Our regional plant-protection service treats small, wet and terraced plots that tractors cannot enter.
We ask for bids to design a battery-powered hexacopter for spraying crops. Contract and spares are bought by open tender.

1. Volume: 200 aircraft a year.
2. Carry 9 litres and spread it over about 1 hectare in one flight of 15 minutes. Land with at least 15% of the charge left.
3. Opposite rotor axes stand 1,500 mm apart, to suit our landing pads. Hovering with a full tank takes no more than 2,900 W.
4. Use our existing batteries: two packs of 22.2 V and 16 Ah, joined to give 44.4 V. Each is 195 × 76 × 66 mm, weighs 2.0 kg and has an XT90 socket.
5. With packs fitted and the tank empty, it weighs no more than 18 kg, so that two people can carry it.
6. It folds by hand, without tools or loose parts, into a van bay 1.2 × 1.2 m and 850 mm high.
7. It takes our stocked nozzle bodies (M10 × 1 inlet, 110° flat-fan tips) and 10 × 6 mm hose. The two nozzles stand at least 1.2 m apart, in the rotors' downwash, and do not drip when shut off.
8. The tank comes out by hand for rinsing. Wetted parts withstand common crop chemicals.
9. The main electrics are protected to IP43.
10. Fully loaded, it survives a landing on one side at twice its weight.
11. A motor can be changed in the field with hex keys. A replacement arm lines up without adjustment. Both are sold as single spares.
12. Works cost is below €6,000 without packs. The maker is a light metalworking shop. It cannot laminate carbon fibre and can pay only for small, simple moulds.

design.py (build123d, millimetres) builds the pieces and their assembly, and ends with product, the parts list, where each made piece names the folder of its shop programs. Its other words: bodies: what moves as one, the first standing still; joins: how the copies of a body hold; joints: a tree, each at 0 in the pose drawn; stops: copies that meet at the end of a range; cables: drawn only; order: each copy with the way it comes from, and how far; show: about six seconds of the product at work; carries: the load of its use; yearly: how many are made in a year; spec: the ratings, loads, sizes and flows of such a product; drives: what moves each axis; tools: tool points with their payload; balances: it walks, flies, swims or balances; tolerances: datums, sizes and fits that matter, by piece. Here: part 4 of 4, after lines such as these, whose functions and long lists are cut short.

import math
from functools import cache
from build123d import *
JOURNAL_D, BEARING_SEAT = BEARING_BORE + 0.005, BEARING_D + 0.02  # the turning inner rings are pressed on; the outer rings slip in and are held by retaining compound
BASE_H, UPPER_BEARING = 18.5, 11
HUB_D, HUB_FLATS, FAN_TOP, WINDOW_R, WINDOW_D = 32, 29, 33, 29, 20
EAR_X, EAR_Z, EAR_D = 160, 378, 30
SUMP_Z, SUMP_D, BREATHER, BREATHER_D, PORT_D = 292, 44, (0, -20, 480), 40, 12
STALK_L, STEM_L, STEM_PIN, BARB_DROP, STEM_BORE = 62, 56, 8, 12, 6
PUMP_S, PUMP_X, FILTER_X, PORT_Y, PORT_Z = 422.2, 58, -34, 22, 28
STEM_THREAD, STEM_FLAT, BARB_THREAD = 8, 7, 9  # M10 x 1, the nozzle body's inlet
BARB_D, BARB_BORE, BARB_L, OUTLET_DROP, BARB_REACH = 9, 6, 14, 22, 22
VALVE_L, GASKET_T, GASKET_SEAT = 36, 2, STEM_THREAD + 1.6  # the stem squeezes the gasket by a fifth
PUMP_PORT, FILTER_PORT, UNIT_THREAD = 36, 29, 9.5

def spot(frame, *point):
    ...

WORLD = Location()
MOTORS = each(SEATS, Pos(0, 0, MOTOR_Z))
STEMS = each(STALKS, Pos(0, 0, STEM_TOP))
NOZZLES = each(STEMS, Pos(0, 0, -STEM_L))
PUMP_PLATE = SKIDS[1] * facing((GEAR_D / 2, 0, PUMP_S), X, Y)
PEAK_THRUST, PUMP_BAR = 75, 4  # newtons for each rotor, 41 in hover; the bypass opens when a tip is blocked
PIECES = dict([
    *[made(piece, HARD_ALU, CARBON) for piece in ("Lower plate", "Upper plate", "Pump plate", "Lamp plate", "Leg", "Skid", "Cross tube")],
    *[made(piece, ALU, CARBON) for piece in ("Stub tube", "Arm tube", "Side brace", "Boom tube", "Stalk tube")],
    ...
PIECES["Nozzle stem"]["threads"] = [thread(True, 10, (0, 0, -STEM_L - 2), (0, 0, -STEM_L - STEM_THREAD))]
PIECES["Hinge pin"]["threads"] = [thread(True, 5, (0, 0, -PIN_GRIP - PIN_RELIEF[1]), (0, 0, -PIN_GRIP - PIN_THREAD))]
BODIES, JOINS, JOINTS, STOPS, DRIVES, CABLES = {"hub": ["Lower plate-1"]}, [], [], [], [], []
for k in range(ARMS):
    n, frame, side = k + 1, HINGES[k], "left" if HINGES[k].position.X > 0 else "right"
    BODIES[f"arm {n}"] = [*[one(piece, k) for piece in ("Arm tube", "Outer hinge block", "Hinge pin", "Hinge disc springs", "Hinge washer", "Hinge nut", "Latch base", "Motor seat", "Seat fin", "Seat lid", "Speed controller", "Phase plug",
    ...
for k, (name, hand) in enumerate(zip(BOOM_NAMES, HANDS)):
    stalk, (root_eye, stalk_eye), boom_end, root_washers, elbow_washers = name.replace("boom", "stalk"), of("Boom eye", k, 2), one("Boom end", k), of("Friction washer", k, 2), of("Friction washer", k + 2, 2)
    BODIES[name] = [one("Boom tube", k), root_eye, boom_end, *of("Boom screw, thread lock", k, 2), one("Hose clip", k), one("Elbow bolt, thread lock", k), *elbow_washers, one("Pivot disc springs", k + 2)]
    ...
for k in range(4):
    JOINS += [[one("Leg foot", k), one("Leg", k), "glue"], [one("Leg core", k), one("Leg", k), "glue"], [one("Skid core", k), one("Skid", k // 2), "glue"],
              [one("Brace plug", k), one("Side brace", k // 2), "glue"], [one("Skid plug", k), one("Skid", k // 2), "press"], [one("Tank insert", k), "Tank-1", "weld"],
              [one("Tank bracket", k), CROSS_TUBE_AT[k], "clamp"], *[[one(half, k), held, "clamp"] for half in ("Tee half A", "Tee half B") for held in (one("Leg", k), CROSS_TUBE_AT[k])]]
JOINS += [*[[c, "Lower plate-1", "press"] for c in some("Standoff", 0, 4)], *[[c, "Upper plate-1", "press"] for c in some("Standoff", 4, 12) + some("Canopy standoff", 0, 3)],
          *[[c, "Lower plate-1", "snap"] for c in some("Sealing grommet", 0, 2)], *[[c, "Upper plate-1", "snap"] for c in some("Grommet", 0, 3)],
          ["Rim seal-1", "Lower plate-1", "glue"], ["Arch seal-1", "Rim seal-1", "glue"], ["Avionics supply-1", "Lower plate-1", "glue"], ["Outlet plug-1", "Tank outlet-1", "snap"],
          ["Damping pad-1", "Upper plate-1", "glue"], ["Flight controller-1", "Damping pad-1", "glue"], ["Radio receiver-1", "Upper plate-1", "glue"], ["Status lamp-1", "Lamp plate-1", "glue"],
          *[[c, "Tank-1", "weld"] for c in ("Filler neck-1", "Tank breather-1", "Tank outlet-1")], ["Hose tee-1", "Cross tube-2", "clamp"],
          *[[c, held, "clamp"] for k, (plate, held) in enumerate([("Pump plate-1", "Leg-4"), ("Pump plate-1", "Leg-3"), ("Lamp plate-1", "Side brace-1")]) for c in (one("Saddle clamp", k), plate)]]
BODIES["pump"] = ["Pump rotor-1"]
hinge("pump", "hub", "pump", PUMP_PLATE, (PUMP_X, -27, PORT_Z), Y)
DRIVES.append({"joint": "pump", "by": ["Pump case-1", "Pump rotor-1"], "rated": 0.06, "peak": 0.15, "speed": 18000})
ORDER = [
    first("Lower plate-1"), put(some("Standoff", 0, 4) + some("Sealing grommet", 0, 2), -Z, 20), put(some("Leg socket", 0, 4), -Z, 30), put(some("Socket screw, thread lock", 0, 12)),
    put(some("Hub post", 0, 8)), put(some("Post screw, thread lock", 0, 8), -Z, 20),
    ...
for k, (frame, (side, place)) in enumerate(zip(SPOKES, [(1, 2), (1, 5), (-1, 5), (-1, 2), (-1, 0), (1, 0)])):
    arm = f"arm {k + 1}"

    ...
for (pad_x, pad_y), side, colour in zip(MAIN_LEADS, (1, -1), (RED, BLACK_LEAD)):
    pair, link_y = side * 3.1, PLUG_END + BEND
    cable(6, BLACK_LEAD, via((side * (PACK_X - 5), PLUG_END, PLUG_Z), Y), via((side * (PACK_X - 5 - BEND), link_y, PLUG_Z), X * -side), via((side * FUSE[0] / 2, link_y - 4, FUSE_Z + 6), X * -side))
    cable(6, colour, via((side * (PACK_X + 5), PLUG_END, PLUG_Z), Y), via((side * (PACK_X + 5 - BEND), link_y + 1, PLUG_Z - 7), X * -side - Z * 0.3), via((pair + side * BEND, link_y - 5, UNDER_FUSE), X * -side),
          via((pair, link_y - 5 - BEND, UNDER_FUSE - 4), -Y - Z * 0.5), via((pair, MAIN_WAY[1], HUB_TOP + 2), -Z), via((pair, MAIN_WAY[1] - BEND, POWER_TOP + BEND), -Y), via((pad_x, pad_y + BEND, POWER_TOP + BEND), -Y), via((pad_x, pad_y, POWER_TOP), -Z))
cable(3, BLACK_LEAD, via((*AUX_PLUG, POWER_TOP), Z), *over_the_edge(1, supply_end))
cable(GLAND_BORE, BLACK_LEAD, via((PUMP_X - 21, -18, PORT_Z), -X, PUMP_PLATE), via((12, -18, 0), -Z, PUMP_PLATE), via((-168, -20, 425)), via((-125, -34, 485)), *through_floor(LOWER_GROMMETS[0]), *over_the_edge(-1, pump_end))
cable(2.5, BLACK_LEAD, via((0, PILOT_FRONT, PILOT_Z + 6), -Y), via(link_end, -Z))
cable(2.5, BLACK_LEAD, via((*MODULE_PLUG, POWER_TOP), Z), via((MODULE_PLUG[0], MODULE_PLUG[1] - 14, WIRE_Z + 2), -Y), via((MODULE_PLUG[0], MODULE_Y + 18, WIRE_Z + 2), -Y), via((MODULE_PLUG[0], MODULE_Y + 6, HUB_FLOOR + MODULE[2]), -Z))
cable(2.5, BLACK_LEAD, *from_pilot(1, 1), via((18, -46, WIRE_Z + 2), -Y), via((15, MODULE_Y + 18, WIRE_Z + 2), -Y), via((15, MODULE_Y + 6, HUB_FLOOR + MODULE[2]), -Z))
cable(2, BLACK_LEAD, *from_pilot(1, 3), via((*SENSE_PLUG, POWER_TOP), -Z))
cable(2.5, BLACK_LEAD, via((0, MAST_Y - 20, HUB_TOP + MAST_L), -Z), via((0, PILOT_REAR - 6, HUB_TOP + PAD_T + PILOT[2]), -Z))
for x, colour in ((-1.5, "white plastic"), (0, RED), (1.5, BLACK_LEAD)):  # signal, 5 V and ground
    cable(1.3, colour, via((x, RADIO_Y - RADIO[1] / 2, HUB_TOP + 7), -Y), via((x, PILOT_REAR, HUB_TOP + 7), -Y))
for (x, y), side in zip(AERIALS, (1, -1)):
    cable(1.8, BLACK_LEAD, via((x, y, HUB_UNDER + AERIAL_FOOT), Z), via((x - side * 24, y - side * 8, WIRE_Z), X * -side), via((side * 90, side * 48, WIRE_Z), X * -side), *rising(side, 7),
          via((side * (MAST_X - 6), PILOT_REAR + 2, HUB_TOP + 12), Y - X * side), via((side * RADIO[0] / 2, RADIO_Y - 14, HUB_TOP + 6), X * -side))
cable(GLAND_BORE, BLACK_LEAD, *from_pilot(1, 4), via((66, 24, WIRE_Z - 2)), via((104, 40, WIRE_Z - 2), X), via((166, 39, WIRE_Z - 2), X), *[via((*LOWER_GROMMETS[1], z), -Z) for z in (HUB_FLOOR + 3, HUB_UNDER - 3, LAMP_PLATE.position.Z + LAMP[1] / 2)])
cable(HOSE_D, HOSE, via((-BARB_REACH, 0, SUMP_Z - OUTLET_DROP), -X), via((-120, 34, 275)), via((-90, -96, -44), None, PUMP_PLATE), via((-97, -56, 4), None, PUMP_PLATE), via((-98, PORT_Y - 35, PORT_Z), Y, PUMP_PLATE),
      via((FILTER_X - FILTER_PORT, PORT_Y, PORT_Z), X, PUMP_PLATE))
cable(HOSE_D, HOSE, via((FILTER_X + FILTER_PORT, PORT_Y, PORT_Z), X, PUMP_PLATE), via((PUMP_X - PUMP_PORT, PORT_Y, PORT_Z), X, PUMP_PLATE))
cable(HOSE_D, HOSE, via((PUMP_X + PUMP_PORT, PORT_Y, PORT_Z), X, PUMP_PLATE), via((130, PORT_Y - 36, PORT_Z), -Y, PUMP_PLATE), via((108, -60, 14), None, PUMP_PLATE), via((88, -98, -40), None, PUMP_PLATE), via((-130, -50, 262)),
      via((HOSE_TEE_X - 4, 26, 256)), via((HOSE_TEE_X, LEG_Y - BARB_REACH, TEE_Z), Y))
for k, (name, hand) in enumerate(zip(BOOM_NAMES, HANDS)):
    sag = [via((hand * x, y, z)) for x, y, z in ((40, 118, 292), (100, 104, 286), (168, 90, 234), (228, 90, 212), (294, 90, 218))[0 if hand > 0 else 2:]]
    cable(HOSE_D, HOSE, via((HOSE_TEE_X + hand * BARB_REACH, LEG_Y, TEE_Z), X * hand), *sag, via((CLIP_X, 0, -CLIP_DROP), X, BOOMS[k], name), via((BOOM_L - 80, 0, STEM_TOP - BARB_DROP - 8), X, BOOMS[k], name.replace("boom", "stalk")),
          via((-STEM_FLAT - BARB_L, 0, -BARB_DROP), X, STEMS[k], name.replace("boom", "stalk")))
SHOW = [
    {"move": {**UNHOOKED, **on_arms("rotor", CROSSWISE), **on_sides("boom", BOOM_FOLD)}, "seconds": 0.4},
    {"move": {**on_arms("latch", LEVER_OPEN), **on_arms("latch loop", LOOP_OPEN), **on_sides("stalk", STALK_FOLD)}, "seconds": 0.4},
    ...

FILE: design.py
# The liquid's way between the hoses: out of the tank, through the strainer, the pump and each stem to its tip
FLOWS = [{"of": "water", "bar": bar, "in": spot(inlet_frame, *inlet), "out": spot(outlet_frame, *outlet), "bore": clear} for bar, clear, inlet_frame, inlet, outlet_frame, outlet in [
    (0.1, 5, WORLD, (0, 0, SUMP_Z + 1), WORLD, (2 - BARB_REACH, 0, SUMP_Z - OUTLET_DROP)),
    (0.1, 4, PUMP_PLATE, (FILTER_X - FILTER_PORT + 2, PORT_Y, PORT_Z), PUMP_PLATE, (FILTER_X + FILTER_PORT - 2, PORT_Y, PORT_Z)),
    (PUMP_BAR, 4, PUMP_PLATE, (PUMP_X - PUMP_PORT + 2, PORT_Y, PORT_Z), PUMP_PLATE, (PUMP_X + PUMP_PORT - 2, PORT_Y, PORT_Z)),
    *[(PUMP_BAR, 2, stem, (2 - STEM_FLAT - BARB_L, 0, -BARB_DROP), nozzle, (0, 0, -VALVE_L - 21)) for stem, nozzle in zip(STEMS, NOZZLES)]]]

product = {
    "name": "Agricultural spraying hexacopter drone",
    "yearly": 200,
    "pieces": PIECES,
    "bodies": BODIES,
    "joins": JOINS,
    "joints": JOINTS,
    "stops": STOPS,
    "drives": DRIVES,
    "tools": [{"on": "Tank-1", "at": [0, 0, EAR_Z], "payload_kg": 9}],
    "balances": True,
    "cables": CABLES,
    "order": ORDER,
    "show": SHOW,
    "tolerances": {"Motor base": {"features": [{"at": [BEARING_SEAT / 2, 0, UPPER_BEARING], "size": "JS7"}]},
                   "Motor shaft": {"features": [{"at": [JOURNAL_D / 2, 0, UPPER_BEARING], "size": "js6"}]}},
    "carries": [{"on": ["Tank-1"], "newtons": 90}],
    # The IP number is that of the bay between lower plate and canopy; motors and speed controllers are potted or varnished.
    "spec": {"grams": 15900, "volts": 44.4, "watts": 2900, "run_hours": 0.25, "ip": 43, "use": "vehicle, outdoor", "flows": FLOWS,
             "loads": [{"on": "Motor bell-1", "newtons": PEAK_THRUST, "way": [0, 0, 1], "at": spot(MOTORS[0], 0, 0, FAN_TOP)}]},
}
